Subject: Air-driven slide for handling stations

Hello,

We supply handling modules to machine builders, who fit them into their own assembly machines. We need a pneumatic linear slide table that shuttles a gripper or a nest between two end positions. We expect to take 1,500 a year and can pay about 260 euros each, with fittings and sensors.

The stroke is 75 mm, and each end must trim inward by at least 4 mm. The base lies level. The table carries 1.8 kg, and a loaded stroke may take half a second. Empty, it should reach 500 mm/s. At 0.5 MPa we want 50 N of theoretical thrust outward and at least 30 N back. Air is filtered, 0.15 to 0.7 MPa, with a proof test at 1.05 MPa. It comes in two tubes, 6 mm outside and 4 mm inside, from the rear. Expect 20 double strokes a minute over two shifts, indoors, at -10 to 60 °C.

Neighbouring stations stand close, so nothing that moves may pass either end of the base. Keep within 275 mm length including fittings, 70 mm width, 60 mm from bed to tool face, and 1.2 kg.

Our bed has four M5 screws on 150 x 25 mm, which reach 8 to 9.5 mm into the slide. A cross key needs a slot 6.5 mm wide and 3 mm deep, 18.75 mm behind the middle of that pattern. Tools sit on a flat face with an 8 mm pin. Two M4 screws, 40 mm apart, hold them from the side, 33 mm from the pin and 6.5 mm below the face.

Both end positions must be reported to 24 V PNP inputs through three-pin M8 plugs, and no lead may move with the table. Some builders will add their own M8 x 1 shock absorbers later, so please leave a place for one at each end.

Regards

# The design

### What the stroke and the stop ask for

50 N at 0.5 MPa needs 100 mm² of piston. The stop is the hard load case. I allow 0.04 J per blow:

- Empty, the carriage with its tool adapter is about 0.31 kg: ½ × 0.31 × 0.5² = 0.039 J at 500 mm/s.
- With 1.8 kg on it: ½ × 2.11 × 0.19² = 0.038 J at 190 mm/s. The stroke then takes 75 / 190 = 0.4 s.

At 0.7 MPa the pistons push 70 N during the stop. If an elastic stop gives way 0.5 mm, the peak is 2 × (0.04 J / 0.5 mm + 70 N) = 300 N. Whether the holders' M2.5 screws and the ball tracks bear that still has to be worked out.

### Keeping the motion over the base

| Choice | Alternative | Why it loses |
|---|---|---|
| Table runs along a 231 mm body, rods inside | End plate pushed out of a body about 135 mm long, without the 96 mm rod channels | It passes the base's end by most of the stroke |
| Two 8 mm bores, one on each side of the rail | One 12 mm bore | In the middle, the rail blocks the way from rod to table; at one side, every stroke twists the guide |
| Recirculating balls, 57 mm loaded length | Balls in a cage | The cage lags by half the stroke, so an 80 mm table leaves it 42.5 mm at most |
| Urethane bumpers | Shock absorbers as standard | Two more bought units in every slide, against the price aim |
| Extruded body and table | Milled from solid | More cutting, and a 3 mm air passage to drill over 100 mm deep |

### Cylinders in the rear half, rods in the front half

Two 8 mm pistons give 100.5 mm². The 3.98 mm rods leave 75.6 mm² for the return.

| Pressure | Out | Back |
|---|---|---|
| 0.15 MPa | 15.1 N | 11.3 N |
| 0.5 MPa | 50.3 N | 37.8 N |
| 0.7 MPa | 70.4 N | 53.0 N |

The rods run forward in 8.5 mm channels, where two legs of the end plate reach down to them. Each leg is held by a floating bushing: a 4.6 mm sleeve in a 5.2 mm hole, with 0.1 mm of end play. The rail alone therefore guides the table, and the rod seals carry no side load from it.

No seal rubs over a port. With the table out, the piston seal's groove stops at x = 140.6 mm, and the front cross drilling ends at 129.6. With the table back, the seal is still in the 8 mm bore, ahead of the wider chamber where air enters. The piston boss then stands 2.15 mm off the head cap's floor, so the bumpers stop the table, not the cylinder.

Air presses each rod cover onto a conical shoulder in the bore. A set screw keeps it there when the bore is vented.

### A guide 9.5 mm high

The rail is 12 x 7 mm. Each flank has a gothic-arch track for 2.38 mm balls. The block brings the table's seat to 9.5 mm above the rail's underside. With 58 balls in each circuit, about 24 carry load on each side.

The bumper strikes 20.7 mm off centre, so 300 N twists the table with 6.2 N m. Spread over the loaded length, the end ball takes about 6 × 6,200 / (24 × 57) = 27 N from this. High or offset tools add to it.

The rail is screwed on from below by six M3 screws. Between them, counterbored holes let four M3 screws pass through rail and body into the mounting plate. There is no room for these beside the rail, because the bores and rod channels lie there.

### Stops that trim and leave room for absorbers

A bridge at each end carries an M5 stud with a lock nut on one side and an M8 x 1 hole on the other. The stud moves 5 mm inward with its end still outside the nut. Hardened buttons on the end plate and the table face the M8 holes. The bridge bears on the deck out to its edges. Its tongue locates it sideways and stays 0.25 mm clear of the slot's floor.

### Pieces, materials and processes at 1,500 a year

| Pieces | Material | Process and what it asks |
|---|---|---|
| Body, table | aluminium 6063-T6 | Extruded, then milled; grooves, air passage and channel run full length |
| End plate, holders, adapter, mounting plate | aluminium 6061-T6 | Milled from bar or plate, anodised |
| Rail, guide block | stainless 420 | Milled soft, hardened to 55 HRC, ground; a formed wheel makes the arches |
| Return caps, guides, head caps | acetal | Injection moulded; draft and even walls |
| Bumpers | TPU | Injection moulded, with slides for the stem |
| Rods, bushings, collars, bumper seats, adjusters | stainless 303 | Turned; rods also ground |
| Stoppers | stainless 420 | Turned, hardened, shank ground |
| Pistons, seal supports | brass C360 | Turned |
| Rod covers, magnet holders | aluminium 6061-T6 | Turned |
| Wipers, wiper plates | NBR, stainless 304 | Laser cut |
| Retaining wires | spring steel 301 | Bent |

Bought: balls, seals, screws, nuts, dowels, retaining rings, magnet, switches with leads, fittings, plugs and cable ties.

### Air and leads stay on the base

Both supply ports are in the rear face; the two cross drillings are plugged at the port side, opposite the switches. The middle supply port meets the cross drilling that feeds both head chambers. The other supply port feeds the 3 mm passage along the switch side, which reaches both rod chambers. At 500 mm/s the air in this passage moves at 75.6 × 500 / 7.07 = 5,350 mm/s, or about 5 m/s.

One tube has a push-in elbow and the other a barbed nipple. Two switches lie in the body's round groove and sense a magnet on the nearer piston. Their leads run off toward the rear and never move.

### Assembly and service

1. Push the rod covers in from the rear, then the rods with their pistons. Slip a loose collar on the front end of each rod.
2. Screw on the rail, then the mounting plate.
3. Fill the closed block with balls, snap in its retaining wires and run it on from the rear.
4. Add the table and end plate. Screw in the floating bushings from the front while a key holds each piston through the open bore.
5. Close the bores; fit holders, adjusters, switches, fittings and adapter.

The wires keep the balls in when the block comes off its rail. A worn bumper pulls out of its seat.

### Check against the brief

| Target | Verdict |
|---|---|
| 75 mm stroke, 4 mm trim at each end | Met: 75 mm, 5 mm |
| 1.8 kg, loaded stroke in 0.5 s | Not shown yet: 0.4 s at a steady 190 mm/s leaves 0.1 s for valve and start-up; stroke time and bumper life to be tested |
| 500 mm/s empty | To be tested, with bumper life; the blow of 0.039 J is only just within 0.04 J |
| 50 N out, 30 N back at 0.5 MPa | Met as theoretical thrust: 50.3 and 37.8 N |
| Running at 0.15 MPa | To be tested; friction must stay below 11.3 N |
| Proof at 1.05 MPa | To be tested |
| Motion within the base | Met: moving parts stay 19.5 mm inside the front end and 5.5 mm inside the rear end |
| 275 x 70 x 60 mm | Met: 249 x 60 x 53 mm, without leads and tubes |
| 1.2 kg | Met by estimate: 0.70 bare + 0.09 adapter + 0.21 plate + 0.03 fittings and switches = 1.03 kg |
| Bed, tool, tube, plug and absorber interfaces | Met but for the elbow's tube: M5 on 150 x 25 mm, 10 mm deep; slot 6.5 x 3 mm, 18.75 mm back; 8 mm hole; M4 40 mm apart, 33 mm out, 6.5 mm down; M8 plugs; M8 x 1 holes |
| Both end positions reported, no moving lead | Met: two PNP switches, fixed in the body |
| Duty, -10 to 60 °C | To be tested |
| 260 euros | Not costed; extrusion, moulding and bumpers serve it, but quotes are needed before release |

Trade-offs, some still open:

- Full payload limits speed to 190 mm/s unless absorbers are fitted.
- The bumpers strike off centre, so each stop twists the guide. Limits for tool height and offset still have to be set by test.
- 55 HRC is soft for a ball track and will cost life. The life at 20 double strokes a minute must be calculated; if it is short, rail and block need a harder steel, such as 440C.
- Beside its counterbores, the rail has only 0.9 mm of wall behind the track's relief groove; I have yet to work out its stress.
- The rail is open, with wipers but no bellows, which suits clean halls only; the buyer must say whether his are.
- Making the guide ourselves is the largest cost risk.
- The elbow must be turned to the port side before its tube goes in, or it points at the nipple. The tube then has to bend round to the rear, so a straight M5 fitting should replace the elbow.

design.py (build123d, millimetres) builds the pieces and their assembly, and ends with product, the parts list, where each made piece names the folder of its shop programs. Part 1 of 2:

FILE: design.py
"""Air slide table: two 8 mm bores, 75 mm stroke, with its tool adapter and mounting plate.

x runs from the front end to the rear end with the air fittings; the switches lie on -y, the plugged ports on +y.
"""
import math
from typing import NamedTuple

from build123d import *


COARSE = {1.6: 0.35, 2.5: 0.45, 3: 0.5, 4: 0.7, 5: 0.8}
POINT = 140  # drill point
SIDES = (-1, 1)


class HoleSize(NamedTuple):
    """kind: drill, ream, tap or mill. head: diameter and depth of a counterbore, corner: the radius at its floor. lead: chamfer at the mouth. way: diameter and depth of an air way beyond a thread."""
    kind: str
    d: float
    depth: float
    blind: bool = False
    head: tuple = ()
    lead: float = 0.2
    fine: float = 0
    runs_on: float = 0
    corner: float = 0
    way: tuple = ()

    @property
    def pitch(self):
        return self.fine or COARSE[self.d]

    @property
    def pilot(self):
        """Diameter and depth of the drill that goes first."""
        if self.kind == "tap":
            return round(self.d - self.pitch, 2), self.runs_on or self.depth + 2 * self.pitch * self.blind
        if self.kind == "ream":
            return round(self.d - 0.2, 1), self.depth + 0.6 * self.blind
        return self.d, self.depth


# ---- Body: origin at the front end of its underside
STROKE = 75
BODY_L, BODY_W, BODY_H = 231, 47, 16
DECK_W, LIP_W, LIP_Z = 34.6, 44, 15.1
LEDGE_Z, LEDGE_Y, LEDGE_R, EDGE_R = 8.7, 21.5, 1.4, 0.3
GROOVE_D, GROOVE_Y, GROOVE_Z, GROOVE_SLOT = 4.2, 19.4, 12, 3  # round groove for 4 mm switches
SEAT_W, SEAT_Z = 12.06, 14.5
BORE_D, BORE_Y, BORE_Z = 8, 11, 7.5  # bores 8 H8, Ra 0.4
COVER_SEAT_D, SHOULDER_X = 7.5, 124.1  # each bore ends in a conical shoulder, which leads into the smaller H7 seat of its rod cover
CHANNEL_W, CHANNEL_R, CHANNEL_X = 8.5, 3.2, (14, 110)
PASSAGE_D, PASSAGE_Y, END_PORT_Z = 3, -19.3, 5  # air passage to the rod side
SIDE_PORT_X, SIDE_PORT_Z = (127.5, 221.5), 4.5
PORT = HoleSize("tap", 5, 5.2, True, lead=0.1)  # all four air ports are M5 x 0.8
ROD_SIDE_PORT = PORT._replace(runs_on=BODY_W / 2 - PASSAGE_Y)  # joins both bores to the passage, where no seal passes
HEAD_SIDE_PORT = PORT._replace(way=(3, 32.4))  # joins the chambers behind both bores
CENTRE_PORT = PORT._replace(runs_on=BODY_L - SIDE_PORT_X[1])
PASSAGE_BALL_D, PASSAGE_BALL_X = 3.5, 2.2
BALL_SEAT = HoleSize("ream", 3.47, 4.5, True)
CAP_SEAT, CAP_GLAND = (10, 3.4), (9.2, 6.1)  # diameter and depth at each end of a bore
CHAMBER = (8.7, 11.4)  # behind each bore, wider than the free piston seal: the head side's air enters here
SEAL_LEAD_ANGLE = 30  # lead-ins for the O-rings and the piston seals
RING_GROOVE_D, RING_GROOVE_W, RING_GROOVE_AT, RING_T = 10.4, 1.1, 0.8, 1  # DIN 472 for a 10 mm bore
COVER_SCREW_X = 118.5  # the air presses each rod cover on its shoulder; a set screw keeps it there when vented
COVER_SCREW_HOLE = HoleSize("tap", 3, 4.2)
BODY_THREAD_X, BODY_THREAD = 212, HoleSize("tap", 4, SEAT_Z)
BASE_DOWEL_X, BASE_DOWEL_D, BASE_DOWEL_L, BASE_DOWEL_UP = (51, 204), 4, 10, 3.5
BODY_DOWEL_HOLE, BODY_DOWEL_SLOT = HoleSize("ream", 4.02, 4.2, True, lead=0.3), (6, 4.04, 4.2)

# ---- Rail: origin at the front end of its underside
RAIL_X, RAIL_L, RAIL_W, RAIL_H, RAIL_EDGE = 24.5, 160, 12, 7, 0.3
RAIL_FIRST, RAIL_PITCH = 4, 30
RAIL_THREAD_X = [RAIL_FIRST + k * RAIL_PITCH for k in range(6)]
RAIL_MOUNT_X = [x + RAIL_PITCH / 2 for x in RAIL_THREAD_X[:-1]]
RAIL_THREAD = HoleSize("tap", 3, RAIL_H, lead=0.3)
RAIL_MOUNT_HOLE = HoleSize("drill", 3.4, RAIL_H, head=(6.5, 4.5), lead=0.3, corner=0.5)
RAIL_SCREW_HOLE = HoleSize("drill", 3.4, SEAT_Z, head=(6, 8))  # the rail is screwed on from below
BODY_MOUNT_HOLE = HoleSize("drill", 3.4, SEAT_Z)
BALL_D, TRACK_Y, TRACK_Z = 2.38, 6.15, 4.5  # 3/32 in balls
ARCH_R, ARCH_SAG = 1.25, 0.09  # each track is a gothic arch that holds the ball at 45 degrees on both flanks, without play
ARCH_SHIFT = (ARCH_R - BALL_D / 2) / math.sqrt(2)  # from the ball's centre to that of a flank, along y and z
TRACK_DEPTH = (BALL_D / 2 - ARCH_SAG) * math.sqrt(2)  # from the ball's centre to the root of the vee that opens the arch's mouth
RELIEF_H, RAIL_RELIEF, BLOCK_RELIEF = 0.9, 2, 1.6  # groove in each track's root for grease and the retaining wire: its height, and its depths from the ball's centre
RAIL_LEAD = 0.5  # at the rear end, for the wipers and the balls

# ---- Guide block and its ends: origin at the height of the tracks
BLOCK_L, BLOCK_W, BLOCK_UP, BLOCK_DOWN, BLOCK_GAP = 59, 31.6, 5, 2.5, 0.3
RETURN_Y, RETURN_D, BALLS = 13.5, 2.6, 58
TURN_Y, TURN_R = (RETURN_Y + TRACK_Y) / 2, (RETURN_Y - TRACK_Y) / 2
BLOCK_SCREWS = [(i * 26.5, j * 10) for i in SIDES for j in SIDES]
BLOCK_THREAD = HoleSize("tap", 3, 4.2, True, lead=0.1)  # blind, to leave wall beside the tracks and the return holes
CAP_SCREW_Y, CAP_SCREW_Z, CAP_SCREW_CLEAR = 13.4, 3.1, 1.8
CAP_THREAD = HoleSize("tap", 1.6, 3.4, True, lead=0.1)
CAP_L, CAP_W, CAP_UP, CAP_DRAFT, CAP_GAP = 6, 31.2, 4.75, 0.6, 0.25
CAP_PAD_Y, CAP_PAD_Z = 11.7, 1.4  # inner corner of the pads that key the wiper and carry the screws' load past it
SCOOP_AT = 2.3
PILOT_SEAT_D, PILOT_SEAT_L, PILOT_D, PILOT_L, BALL_LEAD = 3.7, 0.8, 3.66, 0.7, 0.1  # caps and guides have lips that enter a seat round each end of the ball ways
PILOT_RELIEF = 0.1  # like a diamond pin, each lip of a cap is close in height and relieved across the block, for the scatter of the moulding's width
WIRE_D, WIRE_Y, WIRE_R, WIRE_LEG, WIRE_HOOK, WIRE_PLAY = 0.5, 4.6, 1, 1.6, 105, 0.05  # keeps the balls in a block that is off its rail
CORING_Y, CORING_W, CORING_H, CORING_L = 9.2, 4, 1.2, 3.4  # pockets that keep the cap's walls even
GUIDE_R, GUIDE_PEG_R, GUIDE_PEG_UP, GUIDE_PLAY = 2.9, 1.5, 2.1, 0.1
GATE_ROOM = 0.6  # for the vestige of the gate on each guide's peg and on each cap's top
PEG_POCKET_UP = GUIDE_PEG_UP + GATE_ROOM
WIPER_T, WIPER_GRIP, WIPER_PLATE_T, WIPER_PLATE_GAP = 1, 0.05, 0.5, 0.5

# ---- Table and end plate: origin at the height of the table's lower edge
TABLE_X, TABLE_L, TABLE_H, TABLE_Y = 145.5, 80, 13.5, (-23, 26)
PAD_Y, PAD_H = (7, 16.2), 0.5
SMALL_BEVEL, LARGE_BEVEL = (1.2, 1.2), (2.6, 3.3)
TABLE_CHANNEL_W, TABLE_CHANNEL_H = BLOCK_W + 0.06, BLOCK_UP + BLOCK_DOWN
TABLE_ROOF = TABLE_H - TABLE_CHANNEL_H
TABLE_SCREW_HOLE = HoleSize("drill", 3.4, TABLE_ROOF, head=(6.2, 3.4))
GATE_POCKET = HoleSize("mill", 7, CAP_UP + GATE_ROOM - BLOCK_UP, True, lead=0)  # in the channel's roof, over the gate of each return cap
GATE_POCKETS = [(s * BLOCK_L / 2, 0, TABLE_CHANNEL_H) for s in SIDES]
TOOL_X, TOOL_Y = 20, 11  # tool face: 4 x M4, 40 x 22
TOOL_SCREWS = [(i * TOOL_X, j * TOOL_Y) for i in SIDES for j in SIDES]
TOOL_THREAD = HoleSize("tap", 4, TABLE_ROOF)
TOOL_DOWEL_D, TOOL_DOWEL_L, TOOL_DOWEL_UP = 4, 10, 5
TOOL_DOWEL_HOLE = HoleSize("ream", 3.98, TABLE_ROOF - PAD_H, lead=0.3)
LOCATING_X, LOCATING_HOLE = 31, HoleSize("mill", 7, 4, True)
FLANK_Z, FLANK_THREAD = 2.5, HoleSize("tap", 3, 4, True, lead=0.1)
SWITCH_FLANK_X = [s * (14.5 + k * 6) for s in SIDES for k in range(3)]
END_T, END_LOW, END_R = 6, 0.8, 1.6
PORT_FLANK_X = [s * x - END_T / 2 for s in SIDES for x in (11.5, 30)]
LEG_W, LEG_HOLE, NOTCH_GAP = 7.4, HoleSize("drill", 5.2, END_T), 0.8
END_SCREW_Y, END_SCREW_Z = 11, 10
END_SCREW_HOLE, END_THREAD = HoleSize("drill", 2.7, END_T, head=(4.8, 2.8), lead=0.1), HoleSize("tap", 2.5, 5.8, True, lead=0.1)
END_DOWEL_D, END_DOWEL_L, END_DOWEL_IN, END_DOWEL_EDGE = 2, 6, 2.8, 3  # each dowel stands 1.5 d from the plate's flank and lower edge
END_DOWELS = [(y - s * END_DOWEL_EDGE, END_LOW + END_DOWEL_EDGE) for s, y in zip(SIDES, TABLE_Y)]
END_DOWEL_HOLE, TABLE_DOWEL_HOLE = HoleSize("ream", 2.02, END_T, lead=0.1), HoleSize("ream", END_DOWEL_D, 3.2, True, lead=0.1)  # H7 in the table, for an m6 pin

# ---- Stops
STOP_Z, STOPPER_Y, BUMPER_Y = 23.7, -18.2, 20.7
STOPPER_D, STOPPER_H, STOPPER_SHANK, SHANK_L = 6, 2.3, 3.03, 4
BUMPER_SEAT_D, BUMPER_SEAT_H, BUMPER_SEAT_SHANK, BUMPER_SEAT_BORE = 6.5, 1, 4.03, 2
BARB_RECESS = HoleSize("drill", 2.8, 2, True, lead=0)
BUMPER_D, BUMPER_H = 6.3, 1.8
BUMPER_STEM_D, BARB_D, BARB_TIP_D, BARB_L = 1.9, 2.6, 1.6, 1.4
BUMPER_STEM_L = BUMPER_SEAT_H + SHANK_L - BARB_RECESS.depth
STOPPER_HOLE, BUMPER_HOLE = HoleSize("ream", 3, SHANK_L + 0.5, True), HoleSize("ream", 4, SHANK_L + 0.5, True)
ADJUSTER_D, ADJUSTER_L, ADJUSTER_KEY, ADJUSTER_SOCKET = 5, 21.5, 2.5, 3

# ---- Holders: origin on the deck, in the face that looks toward the table
HOLDER_X, HOLDER_L, HOLDER_H, HOLDER_Y = (22.5, 186.5), 13, 12.5, (-23, 25.5)
HOLDER_BEVEL, HOLDER_WAIST_Z, HOLDER_KNEE_Z, HOLDER_KNEE_R = 2.7, (4.5, 5.5), 2.5, 3.2
HOLDER_FOOT_Y, HOLDER_FOOT_Z, TONGUE_W = 18.5, -0.8, 12
TONGUE_RELIEF = 0.25  # the tongue only locates; the holder bears on the deck, whose width takes the adjuster's off-centre blow
TONGUE_Z = SEAT_Z - BODY_H + TONGUE_RELIEF
HOLDER_SCREWS = [(x, s * y) for x, y in ((3.5, 3.8), (9.6, 4.4)) for s in SIDES]
TONGUE_GROOVE_X, TONGUE_GROOVE_W = HOLDER_SCREWS[-1][0], 3  # across the tongue, so that the outer screw holes leave no skin in its flanks
HOLDER_SCREW_HOLE = HoleSize("drill", 2.7, HOLDER_H - TONGUE_Z, head=(4.8, 2.8))
HOLDER_THREAD = HoleSize("tap", 2.5, 5.8, True, lead=0)
ADJUSTER_HOLE = HoleSize("tap", ADJUSTER_D, HOLDER_L, head=(7.5, 3.5), lead=0.1)
ABSORBER_HOLE = HoleSize("tap", 8, HOLDER_L, lead=0, fine=1)  # M8 x 1, for the optional shock absorber

# ---- Rods, pistons and covers
ROD_D, ROD_X, ROD_L, ROD_THREAD, ROD_ENDS = 3.98, 108.6, 101, 3, (8.5, 8.5)
RELIEF_D, RELIEF_W = 2.3, 1.5
ROD_FLATS, ROD_FLATS_L, ROD_FLATS_AT = 3.2, 5, 0.8  # for a spanner, next to the piston, where they never reach bearing or seal
FLOAT_D, FLOAT_HEAD, FLOAT_SLEEVE_D, FLOAT_PLAY, FLOAT_KEY, FLOAT_SOCKET, FLOAT_TAPPED = 7, 5, 4.6, 0.1, 2.5, 3, 6.8
COLLAR_L, THREAD_CLEAR = 3, 3.1
MAGNET_D, MAGNET_BORE, MAGNET_L = 7.4, 4.5, 2.5
MAGNET_FLANGE_D, MAGNET_FLANGE_L, MAGNET_HOLDER_L, MAGNET_SPIGOT_D = 7.6, 1.4, 4.05, 4.35
PISTON_D, PISTON_L, PISTON_BOSS_D, PISTON_BOSS_L = 7.9, 5.5, 4.6, 6.3
PISTON_SOCKET, PISTON_SOCKET_HOLE = 2.5, HoleSize("drill", FLOAT_KEY, 3.2, True, lead=0.1)  # for the key that holds the rod against the floating bushing
PISTON_GROOVE_D, PISTON_GROOVE_W, PISTON_GROOVE_AT = 5.6, 1.5, 2
PISTON_THREAD = HoleSize("tap", ROD_THREAD, 5.6, True, lead=0.1)
PISTON_SEAL_RADIAL, PISTON_SEAL_W = 1.4, 1
COVER_X, COVER_L, COVER_D, COVER_HEAD_D, COVER_BORE = 111, 14.3, 7.46, 7.94, 4.2
GLAND_D, GLAND_L, ROD_SEAL_L, ROD_SEAL_LIP = 6, 5, 2.2, 0.13
COVER_NECK_D, COVER_NECK_W = 6.2, 3.4
COVER_GROOVE_D, COVER_GROOVE_W, COVER_GROOVE_AT = 5.9, 1.3, 10.4
COVER_RING = (5.5, 1)  # 7.8 across on the cover, so it passes the 8 mm bore and its ports without touching
SUPPORT_D, SUPPORT_BORE, SUPPORT_L = 6.03, 4.03, 2.5
GLAND_BAND, SUPPORT_BAND = "H7", (-0.005, 0.005)  # tolerances of the support's press fit
HEAD_CAP_D, HEAD_CAP_T, HEAD_PILOT_D, HEAD_PILOT_L, HEAD_SPIGOT_D, HEAD_SPIGOT_L, HEAD_HOLLOW_D = 9.85, 1.4, 9.1, 1, 7.4, 3.2, 5.4
CAP_RING = (7, 1.2)  # 9.7 across on the cap, so it clears the ring groove and meets the lead-in
LEAD_IN = 0.3

# ---- Adapter: origin under its central hole
ADAPTER_L, ADAPTER_Y, ADAPTER_T, ADAPTER_R, ADAPTER_EDGE = 51.5, (-33, 18.7), 13, 3, 0.4
ADAPTER_SCREW_HOLE = HoleSize("drill", 4.5, ADAPTER_T, head=(7.8, 4.4))
ADAPTER_CENTRE_HOLE = HoleSize("ream", 8, ADAPTER_T)
ADAPTER_DOWEL_HOLE = HoleSize("ream", 4.02, ADAPTER_T, lead=0.1)
ADAPTER_EDGE_THREAD = HoleSize("tap", 4, 8, True)

# ---- Mounting plate: origin under the front end of the body
PLATE_X, PLATE_Y, PLATE_T, PLATE_R = (38, 217.5), (-20, BODY_W / 2), 10, 3
KEYWAY_X, KEYWAY_W, KEYWAY_H = 146.5, 6.5, 3
PLATE_THREAD, PLATE_DOWEL_HOLE = HoleSize("tap", 3, PLATE_T), HoleSize("ream", 3.98, PLATE_T, lead=0.3)
PLATE_FIXING, PLATE_PATTERN = HoleSize("tap", 5, PLATE_T), (150, 25)  # machine face: 4 x M5 from below, for screws that enter 8 to 9.5
PLATE_FIXINGS = [(sum(PLATE_X) / 2 + i * PLATE_PATTERN[0] / 2, j * PLATE_PATTERN[1] / 2) for i in SIDES for j in SIDES]

# ---- Fittings, switches and leads
GASKET_D, GASKET_BEAD_D, GASKET_T, GASKET_FREE = 7.4, 6.3, 0.5, 0.64  # a steel ring takes the fitting's clamp force and limits the squeeze of the rubber bead inside it
FITTING_HEX, FITTING_HEX_L, FITTING_COLLAR_D, FITTING_COLLAR_L, FITTING_THREAD_L, FITTING_BORE = 7, 6, 6.8, 1.7, 4, 2.5
NIPPLE_NECK_D, NIPPLE_CREST_D, NIPPLE_TIP_D, NIPPLE_NECK_L, NIPPLE_CONE_L = 4.2, 5, 3.8, 4, 3  # barb for 6 x 4 mm tube, beyond the collar
ELBOW_AT, ELBOW_REACH = 12.2, 13.3
SWITCH_X, SWITCH_L, SWITCH_SCREW_AT, SWITCH_NOSE = (130, 206.5), 23, 2.2, 2.1
LEAD_D, PLUG_D, PLUG_GRIP_L, PLUG_FLUTES, PLUG_KNURLS = 2.7, 9.4, 16, 8, 24
PLUG_PLACES = [(191, 75, 191), (246.5, 71, 68)]  # x, y and heading of each M8 plug
TIE_BORE, TIE_W, TIE_T, TIE_TAIL, TIE_KINK = 6.3, 2.5, 1, (51, 22), 20
TIE_PLACES = [((239, 68, 15), (0, -9, -2)), ((205, 82, 6), (180, 0.5, -70))]  # middle; roll, pitch and heading

# ---- Levels above the body's underside, and places that follow from the sizes
TRACK_LEVEL = SEAT_Z + TRACK_Z
TABLE_LEVEL = TRACK_LEVEL - BLOCK_DOWN
TOOL_LEVEL = TABLE_LEVEL + TABLE_H
END_X = TABLE_X - TABLE_L / 2 - END_T
TABLE_REAR = TABLE_X + TABLE_L / 2
MOUNT_X = [RAIL_X + x for x in RAIL_MOUNT_X[:2] + RAIL_MOUNT_X[3:]]  # the table never uncovers the rail's middle hole, so it stays empty
HOLDER_PLACES = [(face + way * x, y) for face, way in zip(HOLDER_X, SIDES) for x, y in HOLDER_SCREWS]
PISTON_X = ROD_X + ROD_L + MAGNET_HOLDER_L
ON_FLOOR = (Align.CENTER, Align.CENTER, Align.MIN)
HANGING = (Align.CENTER, Align.CENTER, Align.MAX)
LEAD_SLOPE = math.tan(math.radians(SEAL_LEAD_ANGLE))


def point_of(d):
    return d / 2 / math.tan(math.radians(POINT / 2))


class Drilling(BasePartObject):
    """A hole of that size at the current locations, sunk against their z."""

    def __init__(self, size):
        steps = [size.head] * bool(size.head) + [(size.d, size.depth + (0 if size.blind else 0.01))]
        if size.blind and size.kind in ("tap", "ream"):
            steps.append(size.pilot)
        mouth = steps[0][0] / 2
        profile, top = [(0, 0), (mouth + size.lead, 0)], size.lead
        for d, depth in steps:
            profile += [(d / 2, -top), (d / 2, -depth)]
            top = depth
        if size.way:
            d, depth = size.way
            profile += [(d / 2, -top - point_of(steps[-1][0] - d)), (d / 2, -depth)]
            steps, top = steps + [size.way], depth
        profile.append((0, -top - point_of(steps[-1][0]) * (size.blind and size.kind != "mill")))
        half = Face(Wire.make_polygon([(r, 0, z) for r, z in dict.fromkeys(profile)]))
        if size.corner:
            half = half.fillet_2d(size.corner, [half.vertices().sort_by_distance((mouth, 0, -size.head[1]))[0]])
        super().__init__(Solid.revolve(half, 360, Axis.Z), mode=Mode.SUBTRACT)


class Turned(BasePartObject):
    """A body of revolution about z through the corners (radius, z)."""

    def __init__(self, *corners, rotation=(0, 0, 0), mode=Mode.ADD):
        rim = Wire.make_polygon([(r, 0, z) for r, z in corners])
        super().__init__(Solid.revolve(Face(rim), 360, Axis.Z), rotation=rotation, mode=mode)


def facing(way, *places):
    """Locations on a face that looks along `way`."""
    return Locations(*[Plane(origin=p, z_dir=way) for p in places])


def both_sides(half):
    """An outline from its right half, given from the bottom up."""
    return half + [(-y, z) for y, z in reversed(half)]


def outline(corners):
    """A face through corners (u, v) or (u, v, radius)."""
    with BuildSketch() as face:
        Polygon(*[c[:2] for c in corners], align=None)
        for u, v, radius in [c for c in corners if len(c) == 3]:
            fillet(face.vertices().sort_by_distance((u, v, 0))[0], radius)
    flat = face.sketch.face()
    return flat if flat.normal_at().Z > 0 else -flat


# ================================================================ body, rail and holders
def body_section(bore_d=COVER_SEAT_D, stock=0):
    """The extruded section; `stock` stands on the underside and in the rail seat."""
    half = [(BODY_W / 2, -stock, EDGE_R), (BODY_W / 2, LEDGE_Z, EDGE_R), (LEDGE_Y, LEDGE_Z, LEDGE_R), (LEDGE_Y, GROOVE_Z - GROOVE_SLOT / 2, EDGE_R),
            (GROOVE_Y, GROOVE_Z - GROOVE_SLOT / 2), (GROOVE_Y, GROOVE_Z + GROOVE_SLOT / 2), (LIP_W / 2, GROOVE_Z + GROOVE_SLOT / 2, EDGE_R),
            (LIP_W / 2, LIP_Z, EDGE_R), (DECK_W / 2 + BODY_H - LIP_Z, LIP_Z), (DECK_W / 2, BODY_H),
            (SEAT_W / 2 - stock, BODY_H), (SEAT_W / 2 - stock, SEAT_Z + stock)]
    with BuildSketch() as section:
        add(outline(half + [(-c[0], *c[1:]) for c in reversed(half)]))
        with Locations(*[(s * GROOVE_Y, GROOVE_Z) for s in SIDES]):
            Circle(GROOVE_D / 2, mode=Mode.SUBTRACT)
        with Locations(*[(s * BORE_Y, BORE_Z) for s in SIDES]):
            Circle(bore_d / 2, mode=Mode.SUBTRACT)
        with Locations((PASSAGE_Y, END_PORT_Z)):
            Circle(PASSAGE_D / 2, mode=Mode.SUBTRACT)
    return section.sketch


def make_body():
    with BuildPart() as body:
        with BuildSketch(Plane.YZ):
            add(body_section())
        extrude(amount=BODY_L)
        # rod channels
        with BuildSketch(Plane.XY.offset(BORE_Z)):
            with Locations(*[(sum(CHANNEL_X) / 2, s * BORE_Y) for s in SIDES]):
                RectangleRounded(CHANNEL_X[1] - CHANNEL_X[0], CHANNEL_W, CHANNEL_R)
        extrude(amount=BODY_H, mode=Mode.SUBTRACT)
        with facing((1, 0, 0), *[(CHANNEL_X[1] - BORE_D / 2, s * BORE_Y, BORE_Z) for s in SIDES]):
            Sphere(BORE_D / 2, rotation=(0, 90, 0), mode=Mode.SUBTRACT)
            Cylinder(BORE_D / 2, CHANNEL_X[1] - BORE_D / 2, align=HANGING, mode=Mode.SUBTRACT)
        # cylinder bores, from the chamber at the rear to the shoulder
        bore, chamber, nose, length = BORE_D / 2, CHAMBER[0] / 2, COVER_SEAT_D / 2, BODY_L - SHOULDER_X
        with facing((1, 0, 0), *[(BODY_L, s * BORE_Y, BORE_Z) for s in SIDES]):
            Turned((0, 0), (chamber, 0), (chamber, -CHAMBER[1]), (bore, -CHAMBER[1] - (chamber - bore) / LEAD_SLOPE),
                   (bore, (bore - nose) / LEAD_SLOPE - length), (nose, -length), (0, -length), mode=Mode.SUBTRACT)
        # cap seats with their ring grooves, at both ends of both bores
        seat, gland, groove = CAP_SEAT[0] / 2, CAP_GLAND[0] / 2, RING_GROOVE_D / 2
        for x, way in zip((0, BODY_L), SIDES):
            with facing((way, 0, 0), *[(x, s * BORE_Y, BORE_Z) for s in SIDES]):
                Turned((0, 0), (seat + 0.2, 0), (seat, -0.2), (seat, -RING_GROOVE_AT), (groove, -RING_GROOVE_AT), (groove, -RING_GROOVE_AT - RING_GROOVE_W),
                       (seat, -RING_GROOVE_AT - RING_GROOVE_W), (seat, -CAP_SEAT[1]), (gland, -CAP_SEAT[1] - (seat - gland) / LEAD_SLOPE),
                       (gland, -CAP_GLAND[1]), (0, -CAP_GLAND[1]), mode=Mode.SUBTRACT)
        # air ports
        for x, port in zip(SIDE_PORT_X, (ROD_SIDE_PORT, HEAD_SIDE_PORT)):
            with facing((0, 1, 0), (x, BODY_W / 2, SIDE_PORT_Z)):
                Drilling(port)
        for y, port in ((0, CENTRE_PORT), (PASSAGE_Y, PORT)):
            with facing((1, 0, 0), (BODY_L, y, END_PORT_Z)):
                Drilling(port)
        with facing((-1, 0, 0), (0, PASSAGE_Y, END_PORT_Z)):
            Drilling(BALL_SEAT)
        # from the top: holder screws and the mounting thread
        with Locations(*[(x, y, SEAT_Z) for x, y in HOLDER_PLACES]):
            Drilling(HOLDER_THREAD)
        with Locations((BODY_THREAD_X, 0, SEAT_Z)):
            Drilling(BODY_THREAD)
        # from below: rail screws, mounting holes, cover screws, dowel hole and slot
        with facing((0, 0, -1), *[(RAIL_X + x, 0, 0) for x in RAIL_THREAD_X]):
            Drilling(RAIL_SCREW_HOLE)
        with facing((0, 0, -1), *[(x, 0, 0) for x in MOUNT_X]):
            Drilling(BODY_MOUNT_HOLE)
        with facing((0, 0, -1), *[(COVER_SCREW_X, s * BORE_Y, 0) for s in SIDES]):
            Drilling(COVER_SCREW_HOLE)
        with facing((0, 0, -1), (BASE_DOWEL_X[0], 0, 0)):
            Drilling(BODY_DOWEL_HOLE)
        with BuildSketch():
            with Locations((BASE_DOWEL_X[1], 0)):
                SlotOverall(*BODY_DOWEL_SLOT[:2])
        extrude(amount=BODY_DOWEL_SLOT[2], mode=Mode.SUBTRACT)
    return body.part


def track(side, way, level, relief):
    """The section of a ball track on that side, sunk along `way`: a gothic arch with a bevelled mouth and a groove in its root."""
    y = side * TRACK_Y
    with BuildSketch() as section:
        for k, mode in zip(SIDES, (Mode.ADD, Mode.INTERSECT)):
            with Locations((y - way * ARCH_SHIFT, level + k * ARCH_SHIFT)):
                Circle(ARCH_R, mode=mode)
        add(outline([(y, level - TRACK_DEPTH), (y + way * TRACK_DEPTH, level), (y, level + TRACK_DEPTH)]))
        with Locations((y + way * relief / 2, level)):
            Rectangle(relief, RELIEF_H)
    return section.sketch.face()


def lead_in(radius, at=0):
    """The corners of a 60 degree cone that is sunk against z, with that radius at z = at."""
    return (0, at), (radius, at), (0, at - radius / LEAD_SLOPE)


def make_rail():
    with BuildPart() as rail:
        Box(RAIL_L, RAIL_W, RAIL_H, align=(Align.MIN, Align.CENTER, Align.MIN))
        chamfer(rail.faces().sort_by(Axis.X)[-1].edges(), RAIL_LEAD)
        with BuildSketch(Plane.YZ) as section:
            Rectangle(RAIL_W, RAIL_H, align=(Align.CENTER, Align.MIN))
            chamfer(section.vertices(), RAIL_EDGE)
            for s in SIDES:
                add(track(s, -s, TRACK_Z, RAIL_RELIEF), mode=Mode.SUBTRACT)
        extrude(amount=RAIL_L, mode=Mode.INTERSECT)
        with facing((1, 0, 0), *[(RAIL_L, s * TRACK_Y, TRACK_Z) for s in SIDES]):
            Turned(*lead_in(ARCH_R + RAIL_LEAD), mode=Mode.SUBTRACT)
        with Locations(*[(x, 0, RAIL_H) for x in RAIL_THREAD_X]):
            Drilling(RAIL_THREAD)
        with Locations(*[(x, 0, RAIL_H) for x in RAIL_MOUNT_X]):
            Drilling(RAIL_MOUNT_HOLE)
    return rail.part


def holder_flanks():
    """The holder's outline from its left foot over the top to its right foot."""
    left, right = HOLDER_Y
    return [(-LIP_W / 2, HOLDER_FOOT_Z), (left, HOLDER_WAIST_Z[0]), (left, HOLDER_H - SMALL_BEVEL[1]), (left + SMALL_BEVEL[0], HOLDER_H),
            (right - HOLDER_BEVEL, HOLDER_H), (right, HOLDER_H - HOLDER_BEVEL), (right, HOLDER_WAIST_Z[1]),
            (LIP_W / 2, HOLDER_KNEE_Z, HOLDER_KNEE_R), (LIP_W / 2, HOLDER_FOOT_Z)]


def holder(way):
    """A bridge on the deck, with a tongue in the rail seat; it runs from its inner face along `way`."""
    underside = [(HOLDER_FOOT_Y, HOLDER_FOOT_Z), (HOLDER_FOOT_Y, 0), (TONGUE_W / 2, 0), (TONGUE_W / 2, TONGUE_Z)]
    with BuildPart() as bridge:
        with BuildSketch(Plane.YZ):
            add(outline(holder_flanks() + both_sides(underside)))
        extrude(amount=way * HOLDER_L)
        with Locations((way * TONGUE_GROOVE_X, 0, 0)):
            Box(TONGUE_GROOVE_W, TONGUE_W, -TONGUE_Z, align=HANGING, mode=Mode.SUBTRACT)
        with facing((-way, 0, 0), (0, BUMPER_Y, STOP_Z - BODY_H)):
            Drilling(ADJUSTER_HOLE)
        with facing((-way, 0, 0), (0, STOPPER_Y, STOP_Z - BODY_H)):
            Drilling(ABSORBER_HOLE)
        with Locations(*[(way * x, y, HOLDER_H) for x, y in HOLDER_SCREWS]):
            Drilling(HOLDER_SCREW_HOLE)
    return bridge.part


def make_front_holder():
    return holder(-1)


def make_rear_holder():
    return holder(1)


# ================================================================ ball guide
def make_guide_block():
    wall, roof = RAIL_W / 2 + BLOCK_GAP, RAIL_H - TRACK_Z + BLOCK_GAP
    with BuildPart() as block:
        Box(BLOCK_L, BLOCK_W, BLOCK_UP, align=ON_FLOOR)
        Box(BLOCK_L, BLOCK_W, BLOCK_DOWN, align=HANGING)
        # rail channel with a loaded track in each wall, and the return holes
        with BuildSketch(Plane.YZ):
            Polygon(*both_sides([(wall, -BLOCK_DOWN), (wall, roof)]), align=None)
            for s in SIDES:
                add(track(s, s, 0, BLOCK_RELIEF))
            with Locations(*[(s * RETURN_Y, 0) for s in SIDES]):
                Circle(RETURN_D / 2)
        extrude(amount=BLOCK_L / 2, both=True, mode=Mode.SUBTRACT)
        with Locations(*[(x, y, BLOCK_UP) for x, y in BLOCK_SCREWS]):
            Drilling(BLOCK_THREAD)
        for way in SIDES:
            with facing((way, 0, 0), *[(way * BLOCK_L / 2, s * CAP_SCREW_Y, CAP_SCREW_Z) for s in SIDES]):
                Drilling(CAP_THREAD)
            with facing((way, 0, 0), *[(way * BLOCK_L / 2, s * y, 0) for s in SIDES for y in (TRACK_Y, RETURN_Y)]):
                Cylinder(PILOT_SEAT_D / 2, PILOT_SEAT_L, align=HANGING, mode=Mode.SUBTRACT)
                Turned(*lead_in(RETURN_D / 2 + BALL_LEAD, -PILOT_SEAT_L), mode=Mode.SUBTRACT)
    return block.part


def saddle(gap):
    """The face of a piece that rides over the rail with that gap."""
    wall, roof = RAIL_W / 2 + gap, RAIL_H - TRACK_Z + gap
    return outline(both_sides([(wall, roof), (wall, -BLOCK_DOWN), (CAP_W / 2, -BLOCK_DOWN), (CAP_W / 2, CAP_UP)]))


def wire_end():
    """(x, y) of the corner and the tip of a retaining wire's hook, from the end of the block."""
    setback = WIRE_R * math.tan(math.radians(WIRE_HOOK / 2))
    corner = Vector(CAP_L - WIRE_PLAY - WIRE_D / 2 - WIRE_R + setback, WIRE_Y)
    return corner, corner + Vector(setback + WIRE_LEG, 0).rotate(Axis.Z, WIRE_HOOK)


def hook_groove():
    """The outline of the groove that a return cap has for the +y wire's hook: its floor lies under the hook, and its end stops the tip."""
    (corner, tip), r = wire_end(), WIRE_D / 2
    bend = corner + Vector(-r * math.tan(math.radians(WIRE_HOOK / 2)), r)
    end, start = tip + Vector(0, r).rotate(Axis.Z, WIRE_HOOK), bend.X - WIRE_R
    stop = 2 * tip.Y - end.Y
    return outline([(start, WIRE_Y), (CAP_L, WIRE_Y), (CAP_L, stop), (end.X, stop), (end.X, end.Y), (bend.X, bend.Y, WIRE_R - r), (start, bend.Y)])


def cap_hollows():
    """What the mould's core forms in a return cap: the two turns, the seats of the return guides, the room ahead of the scoops and the screw holes."""
    r = RETURN_D / 2
    lean = TURN_R * math.tan(math.radians(2 * CAP_DRAFT))
    with BuildPart() as turn:
        with BuildSketch(Plane.YZ):
            with BuildLine():
                Polyline((TURN_R, r), (GUIDE_PEG_R, r + lean), (GUIDE_PEG_R, PEG_POCKET_UP), (0, PEG_POCKET_UP), (0, -r - lean), (TURN_R, -r))
                ThreePointArc((TURN_R, -r), (TURN_R + r, 0), (TURN_R, r))
            make_face()
        revolve(axis=Axis.Z, revolution_arc=-180)
    with BuildPart() as hollows:
        with Locations(*[(0, s * TURN_Y, 0) for s in SIDES]):
            add(turn.part)
        Box(SCOOP_AT, RAIL_W + 2 * CAP_GAP + 0.2, 2 * r + 0.6, align=(Align.MIN, Align.CENTER, Align.CENTER))
        with facing((1, 0, 0), *[(0, s * CAP_SCREW_Y, CAP_SCREW_Z) for s in SIDES]):
            Cylinder(CAP_SCREW_CLEAR / 2, CAP_L + WIPER_T, align=ON_FLOOR)
    return hollows.part


def between_pads():
    """The room that a return cap's two pads leave to the wiper."""
    return outline(both_sides([(CAP_W, -CAP_UP), (CAP_W, CAP_PAD_Z), (CAP_PAD_Y, CAP_PAD_Z), (CAP_PAD_Y, 2 * CAP_UP)]))


def make_return_cap():
    """Origin in the face that lies on the block; x points away from the block."""
    with BuildPart() as cap:
        with BuildSketch(Plane.YZ):
            add(saddle(CAP_GAP))
        extrude(amount=CAP_L + WIPER_T, taper=CAP_DRAFT)
        # a tongue in each track scoops the balls out of it
        tongue = BALL_D / 2 - CAP_GAP
        with facing((1, 0, 0), *[(0, s * TRACK_Y, 0) for s in SIDES]):
            Cone(tongue, tongue - CAP_L * math.tan(math.radians(CAP_DRAFT)), CAP_L, align=ON_FLOOR)
        with BuildSketch(Plane.YZ.offset(CAP_L)):
            add(between_pads())
        extrude(amount=WIPER_T, mode=Mode.SUBTRACT)
        add(cap_hollows(), mode=Mode.SUBTRACT)
        with BuildSketch(Plane.YZ.offset(CAP_L)):
            with Locations(*[(s * CORING_Y, CAP_SCREW_Z) for s in SIDES]):
                SlotOverall(CORING_W, CORING_H)
        extrude(amount=-CORING_L, taper=2 * CAP_DRAFT, mode=Mode.SUBTRACT)
        # grooves for the retaining wires' hooks
        with BuildSketch():
            add(hook_groove())
            mirror(about=Plane.XZ)
        extrude(amount=WIRE_D / 2 + WIRE_PLAY, both=True, mode=Mode.SUBTRACT)
        # lips that pilot the cap round the outer half of each return hole
        with BuildSketch(Plane.YZ):
            with Locations(*[(s * (RETURN_Y - PILOT_RELIEF), 0) for s in SIDES]):
                Circle(PILOT_D / 2)
            with Locations(*[(s * RETURN_Y, 0) for s in SIDES]):
                Circle(RETURN_D / 2, mode=Mode.SUBTRACT)
            Rectangle(2 * RETURN_Y, PILOT_SEAT_D, mode=Mode.SUBTRACT)
        extrude(amount=-PILOT_L)
    return cap.part


def make_return_guide():
    """The inner wall of a turn; its peg lies in the return cap, and its two lips sit in the block, on the loaded track and the return hole."""
    r = RETURN_D / 2
    high, peg = r - GUIDE_PLAY, GUIDE_PEG_R - GUIDE_PLAY
    with BuildPart() as guide:
        with BuildSketch(Plane.YZ):
            Polygon((0, -high), (GUIDE_R, -high), (GUIDE_R, high), (peg, high), (peg, GUIDE_PEG_UP), (0, GUIDE_PEG_UP), align=None)
            with Locations((TURN_R, 0)):
                Circle(r, mode=Mode.SUBTRACT)
        revolve(axis=Axis.Z, revolution_arc=-180)
        with BuildSketch(Plane.YZ):
            with Locations(*[(s * TURN_R, 0) for s in SIDES]):
                Circle(PILOT_D / 2)
                Circle(r, mode=Mode.SUBTRACT)
            Rectangle(2 * GUIDE_R, 2 * high, mode=Mode.INTERSECT)
        extrude(amount=-PILOT_L)
    return guide.part


def make_retaining_wire():
    """Origin in the middle of the block; it runs in the rail's +y groove, and its hooks spring into the return caps."""
    with BuildPart() as wire:
        with BuildLine() as line:
            corner, tip = (point + Vector(BLOCK_L / 2, 0) for point in wire_end())
            FilletPolyline((-tip.X, tip.Y), (-corner.X, corner.Y), corner, tip, radius=WIRE_R)
        with BuildSketch(Plane(origin=line.wire() @ 0, z_dir=line.wire() % 0)):
            Circle(WIRE_D / 2)
        sweep(path=line.wire())
    return wire.part


def make_wiper():
    """Its lip presses on the rail; it lies shut in between the return cap and the wiper plate."""
    with BuildPart() as wiper:
        with BuildSketch(Plane.YZ):
            add(saddle(-WIPER_GRIP))
            for s in SIDES:
                with Locations((-s * WIPER_GRIP, 0)):
                    add(track(s, -s, 0, TRACK_DEPTH))
            add(between_pads(), mode=Mode.INTERSECT)
        extrude(amount=WIPER_T)
    return wiper.part


def make_wiper_plate():
    with BuildPart() as plate:
        with BuildSketch(Plane.YZ):
            add(saddle(WIPER_PLATE_GAP))
            with Locations(*[(s * CAP_SCREW_Y, CAP_SCREW_Z) for s in SIDES]):
                Circle(CAP_SCREW_CLEAR / 2, mode=Mode.SUBTRACT)
        extrude(amount=WIPER_PLATE_T)
    return plate.part


def on_circuit(run):
    """(x, y) in the rear half of the +y circuit, `run` along it from the middle of the loaded track: through the rear turn to the middle of the return hole."""
    turn = min(max(run - BLOCK_L / 2, 0), math.pi * TURN_R)
    straight = min(run, BLOCK_L / 2) - max(run - BLOCK_L / 2 - turn, 0)
    return straight + TURN_R * math.sin(turn / TURN_R), TURN_Y - TURN_R * math.cos(turn / TURN_R)


def ball_runs():
    """(side, end, run) of every ball, those in the middle of the return holes first."""
    pitch = 2 * (BLOCK_L + math.pi * TURN_R) / BALLS
    return [(side, end, (k + 0.5) * pitch) for side in SIDES for k in reversed(range(BALLS // 2)) for end in SIDES]


# ================================================================ table, end plate and stops
def table_shoulders(low):
    """The flanks and bevels that table and end plate share: the right one upward, then the left one downward."""
    left, right = TABLE_Y
    top = TABLE_H - PAD_H
    return ([(right, low), (right, top - LARGE_BEVEL[1]), (right - LARGE_BEVEL[0], top)],
            [(left + SMALL_BEVEL[0], top), (left, top - SMALL_BEVEL[1]), (left, low)])


def table_section(stock=0):
    """The extruded section; `stock` stands on the pads and in the channel."""
    right, left = table_shoulders(0)
    top, rise = TABLE_H - PAD_H, PAD_H + stock
    pad = [(PAD_Y[1] + PAD_H, top), (PAD_Y[1] - stock, top + rise), (PAD_Y[0] + stock, top + rise), (PAD_Y[0] - PAD_H, top)]
    channel = [(stock - TABLE_CHANNEL_W / 2, 0), (stock - TABLE_CHANNEL_W / 2, TABLE_CHANNEL_H - stock)]
    return outline(right + both_sides(pad) + left + both_sides(channel))


def make_table():
    top, stop = TABLE_H - PAD_H, STOP_Z - TABLE_LEVEL
    with BuildPart() as table:
        with BuildSketch(Plane.YZ):
            add(table_section())
        extrude(amount=TABLE_L / 2, both=True)
        with Locations(*[(x, y, TABLE_H) for x, y in BLOCK_SCREWS]):
            Drilling(TABLE_SCREW_HOLE)
        with Locations(*[(x, y, TABLE_H) for x, y in TOOL_SCREWS]):
            Drilling(TOOL_THREAD)
        with Locations(*[(s * TOOL_X, 0, top) for s in SIDES]):
            Drilling(TOOL_DOWEL_HOLE)
        with Locations(*[(s * LOCATING_X, 0, top) for s in SIDES]):
            Drilling(LOCATING_HOLE)
        with facing((0, 0, -1), *GATE_POCKETS):
            Drilling(GATE_POCKET)
        for way, y, places in zip(SIDES, TABLE_Y, (SWITCH_FLANK_X, PORT_FLANK_X)):
            with facing((0, way, 0), *[(x, y, FLANK_Z) for x in places]):
                Drilling(FLANK_THREAD)
        with facing((-1, 0, 0), *[(-TABLE_L / 2, s * END_SCREW_Y, END_SCREW_Z) for s in SIDES]):
            Drilling(END_THREAD)
        with facing((-1, 0, 0), *[(-TABLE_L / 2, y, z) for y, z in END_DOWELS]):
            Drilling(TABLE_DOWEL_HOLE)
        for y, size in ((STOPPER_Y, STOPPER_HOLE), (BUMPER_Y, BUMPER_HOLE)):
            with facing((1, 0, 0), (TABLE_L / 2, y, stop)):
                Drilling(size)
    return table.part


def end_plate_outline():
    """The table's shoulders, with a leg in each rod channel and a notch over the rail."""
    right, left = table_shoulders(END_LOW)
    eye, notch = BORE_Z - TABLE_LEVEL, SEAT_Z + RAIL_H + NOTCH_GAP - TABLE_LEVEL
    outer, inner = BORE_Y + LEG_W / 2, BORE_Y - LEG_W / 2
    leg = [(outer, END_LOW, END_R), (outer, eye), (inner, eye), (inner, notch, END_R)]
    with BuildSketch() as face:
        add(outline(right + left + [(-c[0], *c[1:]) for c in leg] + leg[::-1]))
        with Locations(*[(s * BORE_Y, eye) for s in SIDES]):
            Circle(LEG_W / 2)
    return face.sketch.face()


def make_end_plate():
    """Origin in its front face."""
    with BuildPart() as plate:
        with BuildSketch(Plane.YZ):
            add(end_plate_outline())
        extrude(amount=END_T)
        for y, z, size in ((BORE_Y, BORE_Z - TABLE_LEVEL, LEG_HOLE), (END_SCREW_Y, END_SCREW_Z, END_SCREW_HOLE)):
            with facing((-1, 0, 0), *[(0, s * y, z) for s in SIDES]):
                Drilling(size)
        with facing((-1, 0, 0), *[(0, y, z) for y, z in END_DOWELS]):
            Drilling(END_DOWEL_HOLE)
        for y, size in ((STOPPER_Y, STOPPER_HOLE), (BUMPER_Y, BUMPER_HOLE)):
            with facing((-1, 0, 0), (0, y, STOP_Z - TABLE_LEVEL)):
                Drilling(size._replace(depth=END_T, blind=False))
    return plate.part


def button(head_d, head_h, edge, shank_d):
    """A head on z = 0 with a shank below it that is pressed in."""
    with BuildPart() as part:
        Cylinder(head_d / 2, head_h, align=ON_FLOOR)
        chamfer(part.edges().sort_by(Axis.Z)[-1], edge)
        Cylinder(shank_d / 2, SHANK_L, align=HANGING)
        chamfer(part.edges().sort_by(Axis.Z)[0], LEAD_IN)
    return part.part


def make_stopper():
    return button(STOPPER_D, STOPPER_H, 2 * LEAD_IN, STOPPER_SHANK)


def make_bumper_seat():
    with BuildPart() as seat:
        add(button(BUMPER_SEAT_D, BUMPER_SEAT_H, LEAD_IN / 2, BUMPER_SEAT_SHANK))
        Hole(BUMPER_SEAT_BORE / 2)
        with facing((0, 0, -1), (0, 0, -SHANK_L)):
            Drilling(BARB_RECESS)
    return seat.part


def make_bumper():
    """Its barb snaps into the recess behind the seat's bore."""
    with BuildPart() as bumper:
        Cylinder(BUMPER_D / 2, BUMPER_H, align=ON_FLOOR)
        fillet(bumper.edges().sort_by(Axis.Z)[-1], 2 * LEAD_IN)
        Cylinder(BUMPER_STEM_D / 2, BUMPER_STEM_L, align=HANGING)
        with Locations((0, 0, -BUMPER_STEM_L)):
            Cone(BARB_TIP_D / 2, BARB_D / 2, BARB_L, align=HANGING)
    return bumper.part


def hex_socket(key, top, depth):
    """The room for a hexagon key below z = top."""
    with BuildPart() as socket:
        with BuildSketch(Plane.XY.offset(top)):
            RegularPolygon(key / 2, 6, major_radius=False)
        extrude(amount=-depth)
    return socket.part


def make_adjuster():
    """Origin in the tip that the bumper strikes."""
    with BuildPart() as bolt:
        Cylinder(ADJUSTER_D / 2, ADJUSTER_L, align=ON_FLOOR)
        chamfer(bolt.edges().filter_by(GeomType.CIRCLE), 0.5)
        with Locations((0, 0, ADJUSTER_L)):
            Drilling(HoleSize("drill", ADJUSTER_KEY, ADJUSTER_SOCKET + 1, True, lead=0))
        add(hex_socket(ADJUSTER_KEY, ADJUSTER_L, ADJUSTER_SOCKET), mode=Mode.SUBTRACT)
    return bolt.part


# ================================================================ rods, pistons and covers: z points to the rear
def make_rod():
    """Origin in the front shoulder."""
    with BuildPart() as rod:
        with Locations((0, 0, -ROD_ENDS[0])):
            Cylinder(ROD_THREAD / 2, ROD_L + sum(ROD_ENDS), align=ON_FLOOR)
        chamfer(rod.edges().filter_by(GeomType.CIRCLE), 0.35)
        Turned((0, 0), (ROD_D / 2 - 0.15, 0), (ROD_D / 2, 0.5), (ROD_D / 2, ROD_L), (0, ROD_L))  # lead-in for the rod seal
        for z in (-RELIEF_W, ROD_L):
            Turned((RELIEF_D / 2, z), (ROD_D, z), (ROD_D, z + RELIEF_W), (RELIEF_D / 2, z + RELIEF_W), mode=Mode.SUBTRACT)
        with Locations(*[(0, s * (ROD_FLATS + ROD_D) / 2, ROD_L - ROD_FLATS_AT) for s in SIDES]):
            Box(ROD_D, ROD_D, ROD_FLATS_L, align=HANGING, mode=Mode.SUBTRACT)
    return rod.part


def make_floating_bushing():
    """Origin under its head; the sleeve is a little longer and thinner than the hole in the end plate's leg."""
    sleeve = END_T + FLOAT_PLAY
    with BuildPart() as bushing:
        Cylinder(FLOAT_D / 2, FLOAT_HEAD, align=ON_FLOOR)
        chamfer(bushing.edges().sort_by(Axis.Z)[-1], 2 * LEAD_IN)
        Cylinder(FLOAT_SLEEVE_D / 2, sleeve, align=HANGING)
        chamfer(bushing.edges().sort_by(Axis.Z)[0], LEAD_IN / 2)
        Hole(FLOAT_KEY / 2)
        with Locations((0, 0, -sleeve)):
            Cylinder(ROD_THREAD / 2, FLOAT_TAPPED, align=ON_FLOOR, mode=Mode.SUBTRACT)
        add(hex_socket(FLOAT_KEY, FLOAT_HEAD, FLOAT_SOCKET), mode=Mode.SUBTRACT)
    return bushing.part


def ring(d, bore, length, edge=0):
    with BuildPart() as part:
        Cylinder(d / 2, length, align=ON_FLOOR)
        if edge:
            chamfer(part.edges().filter_by(GeomType.CIRCLE), edge)
        Hole(bore / 2)
    return part.part


def make_floating_collar():
    return ring(FLOAT_D, THREAD_CLEAR, COLLAR_L, LEAD_IN)


def make_magnet_holder():
    with BuildPart() as holder_:
        Cylinder(MAGNET_FLANGE_D / 2, MAGNET_FLANGE_L, align=ON_FLOOR)
        chamfer(holder_.edges().sort_by(Axis.Z)[0], LEAD_IN)
        Cylinder(MAGNET_SPIGOT_D / 2, MAGNET_HOLDER_L, align=ON_FLOOR)
        chamfer(holder_.edges().sort_by(Axis.Z)[-1], LEAD_IN / 2)
        Hole(THREAD_CLEAR / 2)
    return holder_.part


def groove(root_d, at, width):
    return (root_d / 2, at), (BORE_D, at), (BORE_D, at + width), (root_d / 2, at + width)


def make_piston():
    """Its thread and its hexagon socket are blind, so no air passes along the rod."""
    with BuildPart() as piston:
        Cylinder(PISTON_D / 2, PISTON_L, align=ON_FLOOR)
        chamfer(piston.edges().filter_by(GeomType.CIRCLE), LEAD_IN)
        Cylinder(PISTON_BOSS_D / 2, PISTON_L + PISTON_BOSS_L, align=ON_FLOOR)
        chamfer(piston.edges().sort_by(Axis.Z)[-1], LEAD_IN)
        Turned(*groove(PISTON_GROOVE_D, PISTON_GROOVE_AT, PISTON_GROOVE_W), mode=Mode.SUBTRACT)
        with facing((0, 0, -1), (0, 0, 0)):
            Drilling(PISTON_THREAD)
        with Locations((0, 0, PISTON_L + PISTON_BOSS_L)):
            Drilling(PISTON_SOCKET_HOLE)
        add(hex_socket(FLOAT_KEY, PISTON_L + PISTON_BOSS_L, PISTON_SOCKET), mode=Mode.SUBTRACT)
    return piston.part


def cover_head():
    """(diameter, z) of both ends of the cone by which a rod cover stops on the bore's shoulder."""
    return [(d, SHOULDER_X - COVER_X + (d - COVER_SEAT_D) / 2 / LEAD_SLOPE) for d in (COVER_D, COVER_HEAD_D)]

def make_rod_cover():
    with BuildPart() as cover:
        Turned((0, 0), (COVER_D / 2, 0), *[(d / 2, z) for d, z in cover_head()], (COVER_HEAD_D / 2, COVER_L), (0, COVER_L))
        chamfer([cover.edges().filter_by(GeomType.CIRCLE).sort_by(Axis.Z)[k] for k in (0, -1)], LEAD_IN / 2)
        Hole(COVER_BORE / 2)
        Turned((0, 0), (GLAND_D / 2 + 0.2, 0), (GLAND_D / 2, 0.2), (GLAND_D / 2, GLAND_L), (0, GLAND_L), mode=Mode.SUBTRACT)
        Turned(*groove(COVER_NECK_D, COVER_SCREW_X - COVER_X - COVER_NECK_W / 2, COVER_NECK_W), mode=Mode.SUBTRACT)
        Turned(*groove(COVER_GROOVE_D, COVER_GROOVE_AT, COVER_GROOVE_W), mode=Mode.SUBTRACT)
    return cover.part


def make_seal_support():
    return ring(SUPPORT_D, SUPPORT_BORE, SUPPORT_L, LEAD_IN / 2)


def make_head_cap():
    """Origin under its flange; the pilot centres it in the gland and backs the O-ring on the spigot. The two at the front end have none, and only keep dust out."""
    with BuildPart() as cap:
        Cylinder(HEAD_CAP_D / 2, HEAD_CAP_T, align=ON_FLOOR)
        Cylinder(HEAD_PILOT_D / 2, HEAD_PILOT_L, align=HANGING)
        Cylinder(HEAD_SPIGOT_D / 2, HEAD_SPIGOT_L, align=HANGING)
        chamfer(cap.edges().sort_by(Axis.Z)[0], LEAD_IN)
        Turned((0, 0), (HEAD_HOLLOW_D / 2 - 0.1, 0), (HEAD_HOLLOW_D / 2, -HEAD_SPIGOT_L), (0, -HEAD_SPIGOT_L), mode=Mode.SUBTRACT)
    return cap.part


# ================================================================ adapter and mounting plate
def adapter_outline():
    x, (near, far) = ADAPTER_L / 2, ADAPTER_Y
    return outline([(-x, near), (x, near), (x, far, ADAPTER_R), (-x, far, ADAPTER_R)])


def make_adapter():
    with BuildPart() as adapter:
        extrude(adapter_outline(), amount=ADAPTER_T)
        chamfer(adapter.edges().group_by(Axis.Z)[-1], ADAPTER_EDGE)
        with Locations(*[(x, y, ADAPTER_T) for x, y in TOOL_SCREWS]):
            Drilling(ADAPTER_SCREW_HOLE)
        with Locations(*[(s * TOOL_X, 0, ADAPTER_T) for s in SIDES]):
            Drilling(ADAPTER_DOWEL_HOLE)
        with Locations((0, 0, ADAPTER_T)):
            Drilling(ADAPTER_CENTRE_HOLE)
        with facing((0, -1, 0), *[(s * TOOL_X, ADAPTER_Y[0], ADAPTER_T / 2) for s in SIDES]):
            Drilling(ADAPTER_EDGE_THREAD)
    return adapter.part


def plate_outline():
    return outline([(PLATE_X[i], PLATE_Y[j], PLATE_R) for i, j in ((0, 0), (1, 0), (1, 1), (0, 1))])


def make_mounting_plate():
    with BuildPart() as plate:
        extrude(plate_outline(), amount=PLATE_T)
        chamfer(plate.edges().group_by(Axis.Z)[-1], EDGE_R)
        with Locations((KEYWAY_X, 0, 0)):
            Box(KEYWAY_W, 2 * BODY_W, KEYWAY_H, align=ON_FLOOR, mode=Mode.SUBTRACT)
        with Locations(*[(x, 0, PLATE_T) for x in MOUNT_X]):
            Drilling(PLATE_THREAD)
        with Locations(*[(x, 0, PLATE_T) for x in BASE_DOWEL_X]):
            Drilling(PLATE_DOWEL_HOLE)
        with facing((0, 0, -1), *[(x, y, 0) for x, y in PLATE_FIXINGS]):
            Drilling(PLATE_FIXING)
    return plate.part


# ================================================================ bought parts
def make_cap_screw(d, length):
    head, key = {1.6: (3, 1.5), 2.5: (4.5, 2), 3: (5.5, 2.5), 4: (7, 3)}[d]
    with BuildPart() as screw:
        Cylinder(head / 2, d, align=ON_FLOOR)
        chamfer(screw.edges().sort_by(Axis.Z)[-1], 0.09 * d)
        Cylinder(d / 2, length, align=HANGING)
        chamfer(screw.edges().sort_by(Axis.Z)[0], 0.12 * d)
        add(hex_socket(key, d, 0.55 * d), mode=Mode.SUBTRACT)
    return screw.part


def make_set_screw(d, length):
    with BuildPart() as screw:
        Cylinder(d / 2, length, align=HANGING)
        chamfer(screw.edges().sort_by(Axis.Z)[0], 0.12 * d)
        add(hex_socket({2.5: 1.3, 3: 1.5}[d], 0, 1.6), mode=Mode.SUBTRACT)
    return screw.part


def make_dowel(d, length):
    with BuildPart() as pin:
        Cylinder(d / 2, length, align=ON_FLOOR)
        chamfer(pin.edges().filter_by(GeomType.CIRCLE), 0.1 * d)
    return pin.part


def hexagon(flats, height):
    """A hexagon head on z = 0 with its corners chamfered."""
    with BuildPart() as head:
        with BuildSketch():
            RegularPolygon(flats / 2, 6, major_radius=False)
        extrude(amount=height)
        r = flats / 2 - 0.05
        Turned((0, 0), (r, 0), (r + 1, 0.6), (r + 1, height - 0.6), (r, height), (0, height), mode=Mode.INTERSECT)
    return head.part


def make_lock_nut():
    with BuildPart() as nut:
        add(hexagon(8, 2.5))
        Hole(ADJUSTER_D / 2)
    return nut.part


def make_ball(d):
    with BuildPart() as ball:
        Sphere(d / 2)
    return ball.part


def make_o_ring(bore, cord):
    with BuildPart() as o_ring:
        Torus((bore + cord) / 2, cord / 2)
    return o_ring.part


def make_piston_seal():
    """A double-acting seal of figure-eight section."""
    middle, lobe = (BORE_D + PISTON_GROOVE_D) / 4, (PISTON_SEAL_RADIAL - PISTON_SEAL_W) / 2
    with BuildPart() as seal:
        with BuildSketch(Plane.XZ):
            with Locations((middle - lobe, 0), (middle + lobe, 0)):
                Circle(PISTON_SEAL_W / 2)
        revolve(axis=Axis.Z)
    return seal.part


def make_rod_seal():
    """A U-cup with its heel on z = 0 and its lips toward the pressure."""
    inner, outer, top = 2, GLAND_D / 2, ROD_SEAL_L
    with BuildPart() as seal:
        Turned((inner + 0.05, 0), (outer - 0.05, 0), (outer + ROD_SEAL_LIP, top - 0.3), (outer - 0.25, top), (outer - 0.4, top / 2),
               (inner + 0.4, top / 2), (inner + 0.25, top), (inner - ROD_SEAL_LIP, top - 0.3))
    return seal.part


def make_retaining_ring():
    with BuildPart() as clip:
        with BuildSketch():
            Circle(RING_GROOVE_D / 2)
            with Locations((0, 0.25)):
                Circle(4, mode=Mode.SUBTRACT)
            with Locations((-1.7, 3.2), (1.7, 3.2)):
                Circle(1.2)
                Circle(0.6, mode=Mode.SUBTRACT)
            Rectangle(1.4, RING_GROOVE_D, align=(Align.CENTER, Align.MIN), mode=Mode.SUBTRACT)
        extrude(amount=RING_T)
    return clip.part


def make_gasket_bead():
    """The rubber that is bonded into a gasket's steel ring, about its middle plane."""
    inner, outer, web = PORT.d / 2, GASKET_BEAD_D / 2, GASKET_T / 4
    with BuildPart() as bead:
        half = [(inner, web), (inner + 0.2, GASKET_FREE / 2), (outer - 0.25, GASKET_FREE / 2), (outer, web)]
        Turned(*half, *[(r, -z) for r, z in reversed(half)])
    return bead.part


def make_port_plug():
    with BuildPart() as plug:
        add(hexagon(FITTING_HEX, 3))
        Cylinder(4, 0.6, align=ON_FLOOR)
        Cylinder(2.5, FITTING_THREAD_L, align=HANGING)
        for turn in (0, 90):  # cross recess
            with BuildSketch(Plane.XZ.rotated((0, 0, turn))):
                Polygon((-0.9, 1.2), (0.9, 1.2), (2.9, 3), (-2.9, 3), align=None)
            extrude(amount=0.5, both=True, mode=Mode.SUBTRACT)
    return plug.part


def fitting_stem(*nose):
    with BuildPart() as stem:
        add(hexagon(FITTING_HEX, FITTING_HEX_L))
        Cylinder(2.5, FITTING_THREAD_L, align=HANGING)
        Cylinder(FITTING_COLLAR_D / 2, FITTING_HEX_L + FITTING_COLLAR_L, align=ON_FLOOR)
        Turned((0, FITTING_HEX_L), *[(r, FITTING_HEX_L + z) for r, z in nose], (0, FITTING_HEX_L + nose[-1][1]))
        Hole(FITTING_BORE / 2)
    return stem.part


def make_nipple():
    neck, crest = NIPPLE_NECK_D / 2, FITTING_COLLAR_L + NIPPLE_NECK_L
    return fitting_stem((neck, 0), (neck, crest), (NIPPLE_CREST_D / 2, crest), (NIPPLE_TIP_D / 2, crest + NIPPLE_CONE_L))


def make_elbow_stem():
    return fitting_stem((2.4, 0), (2.4, 3.5))
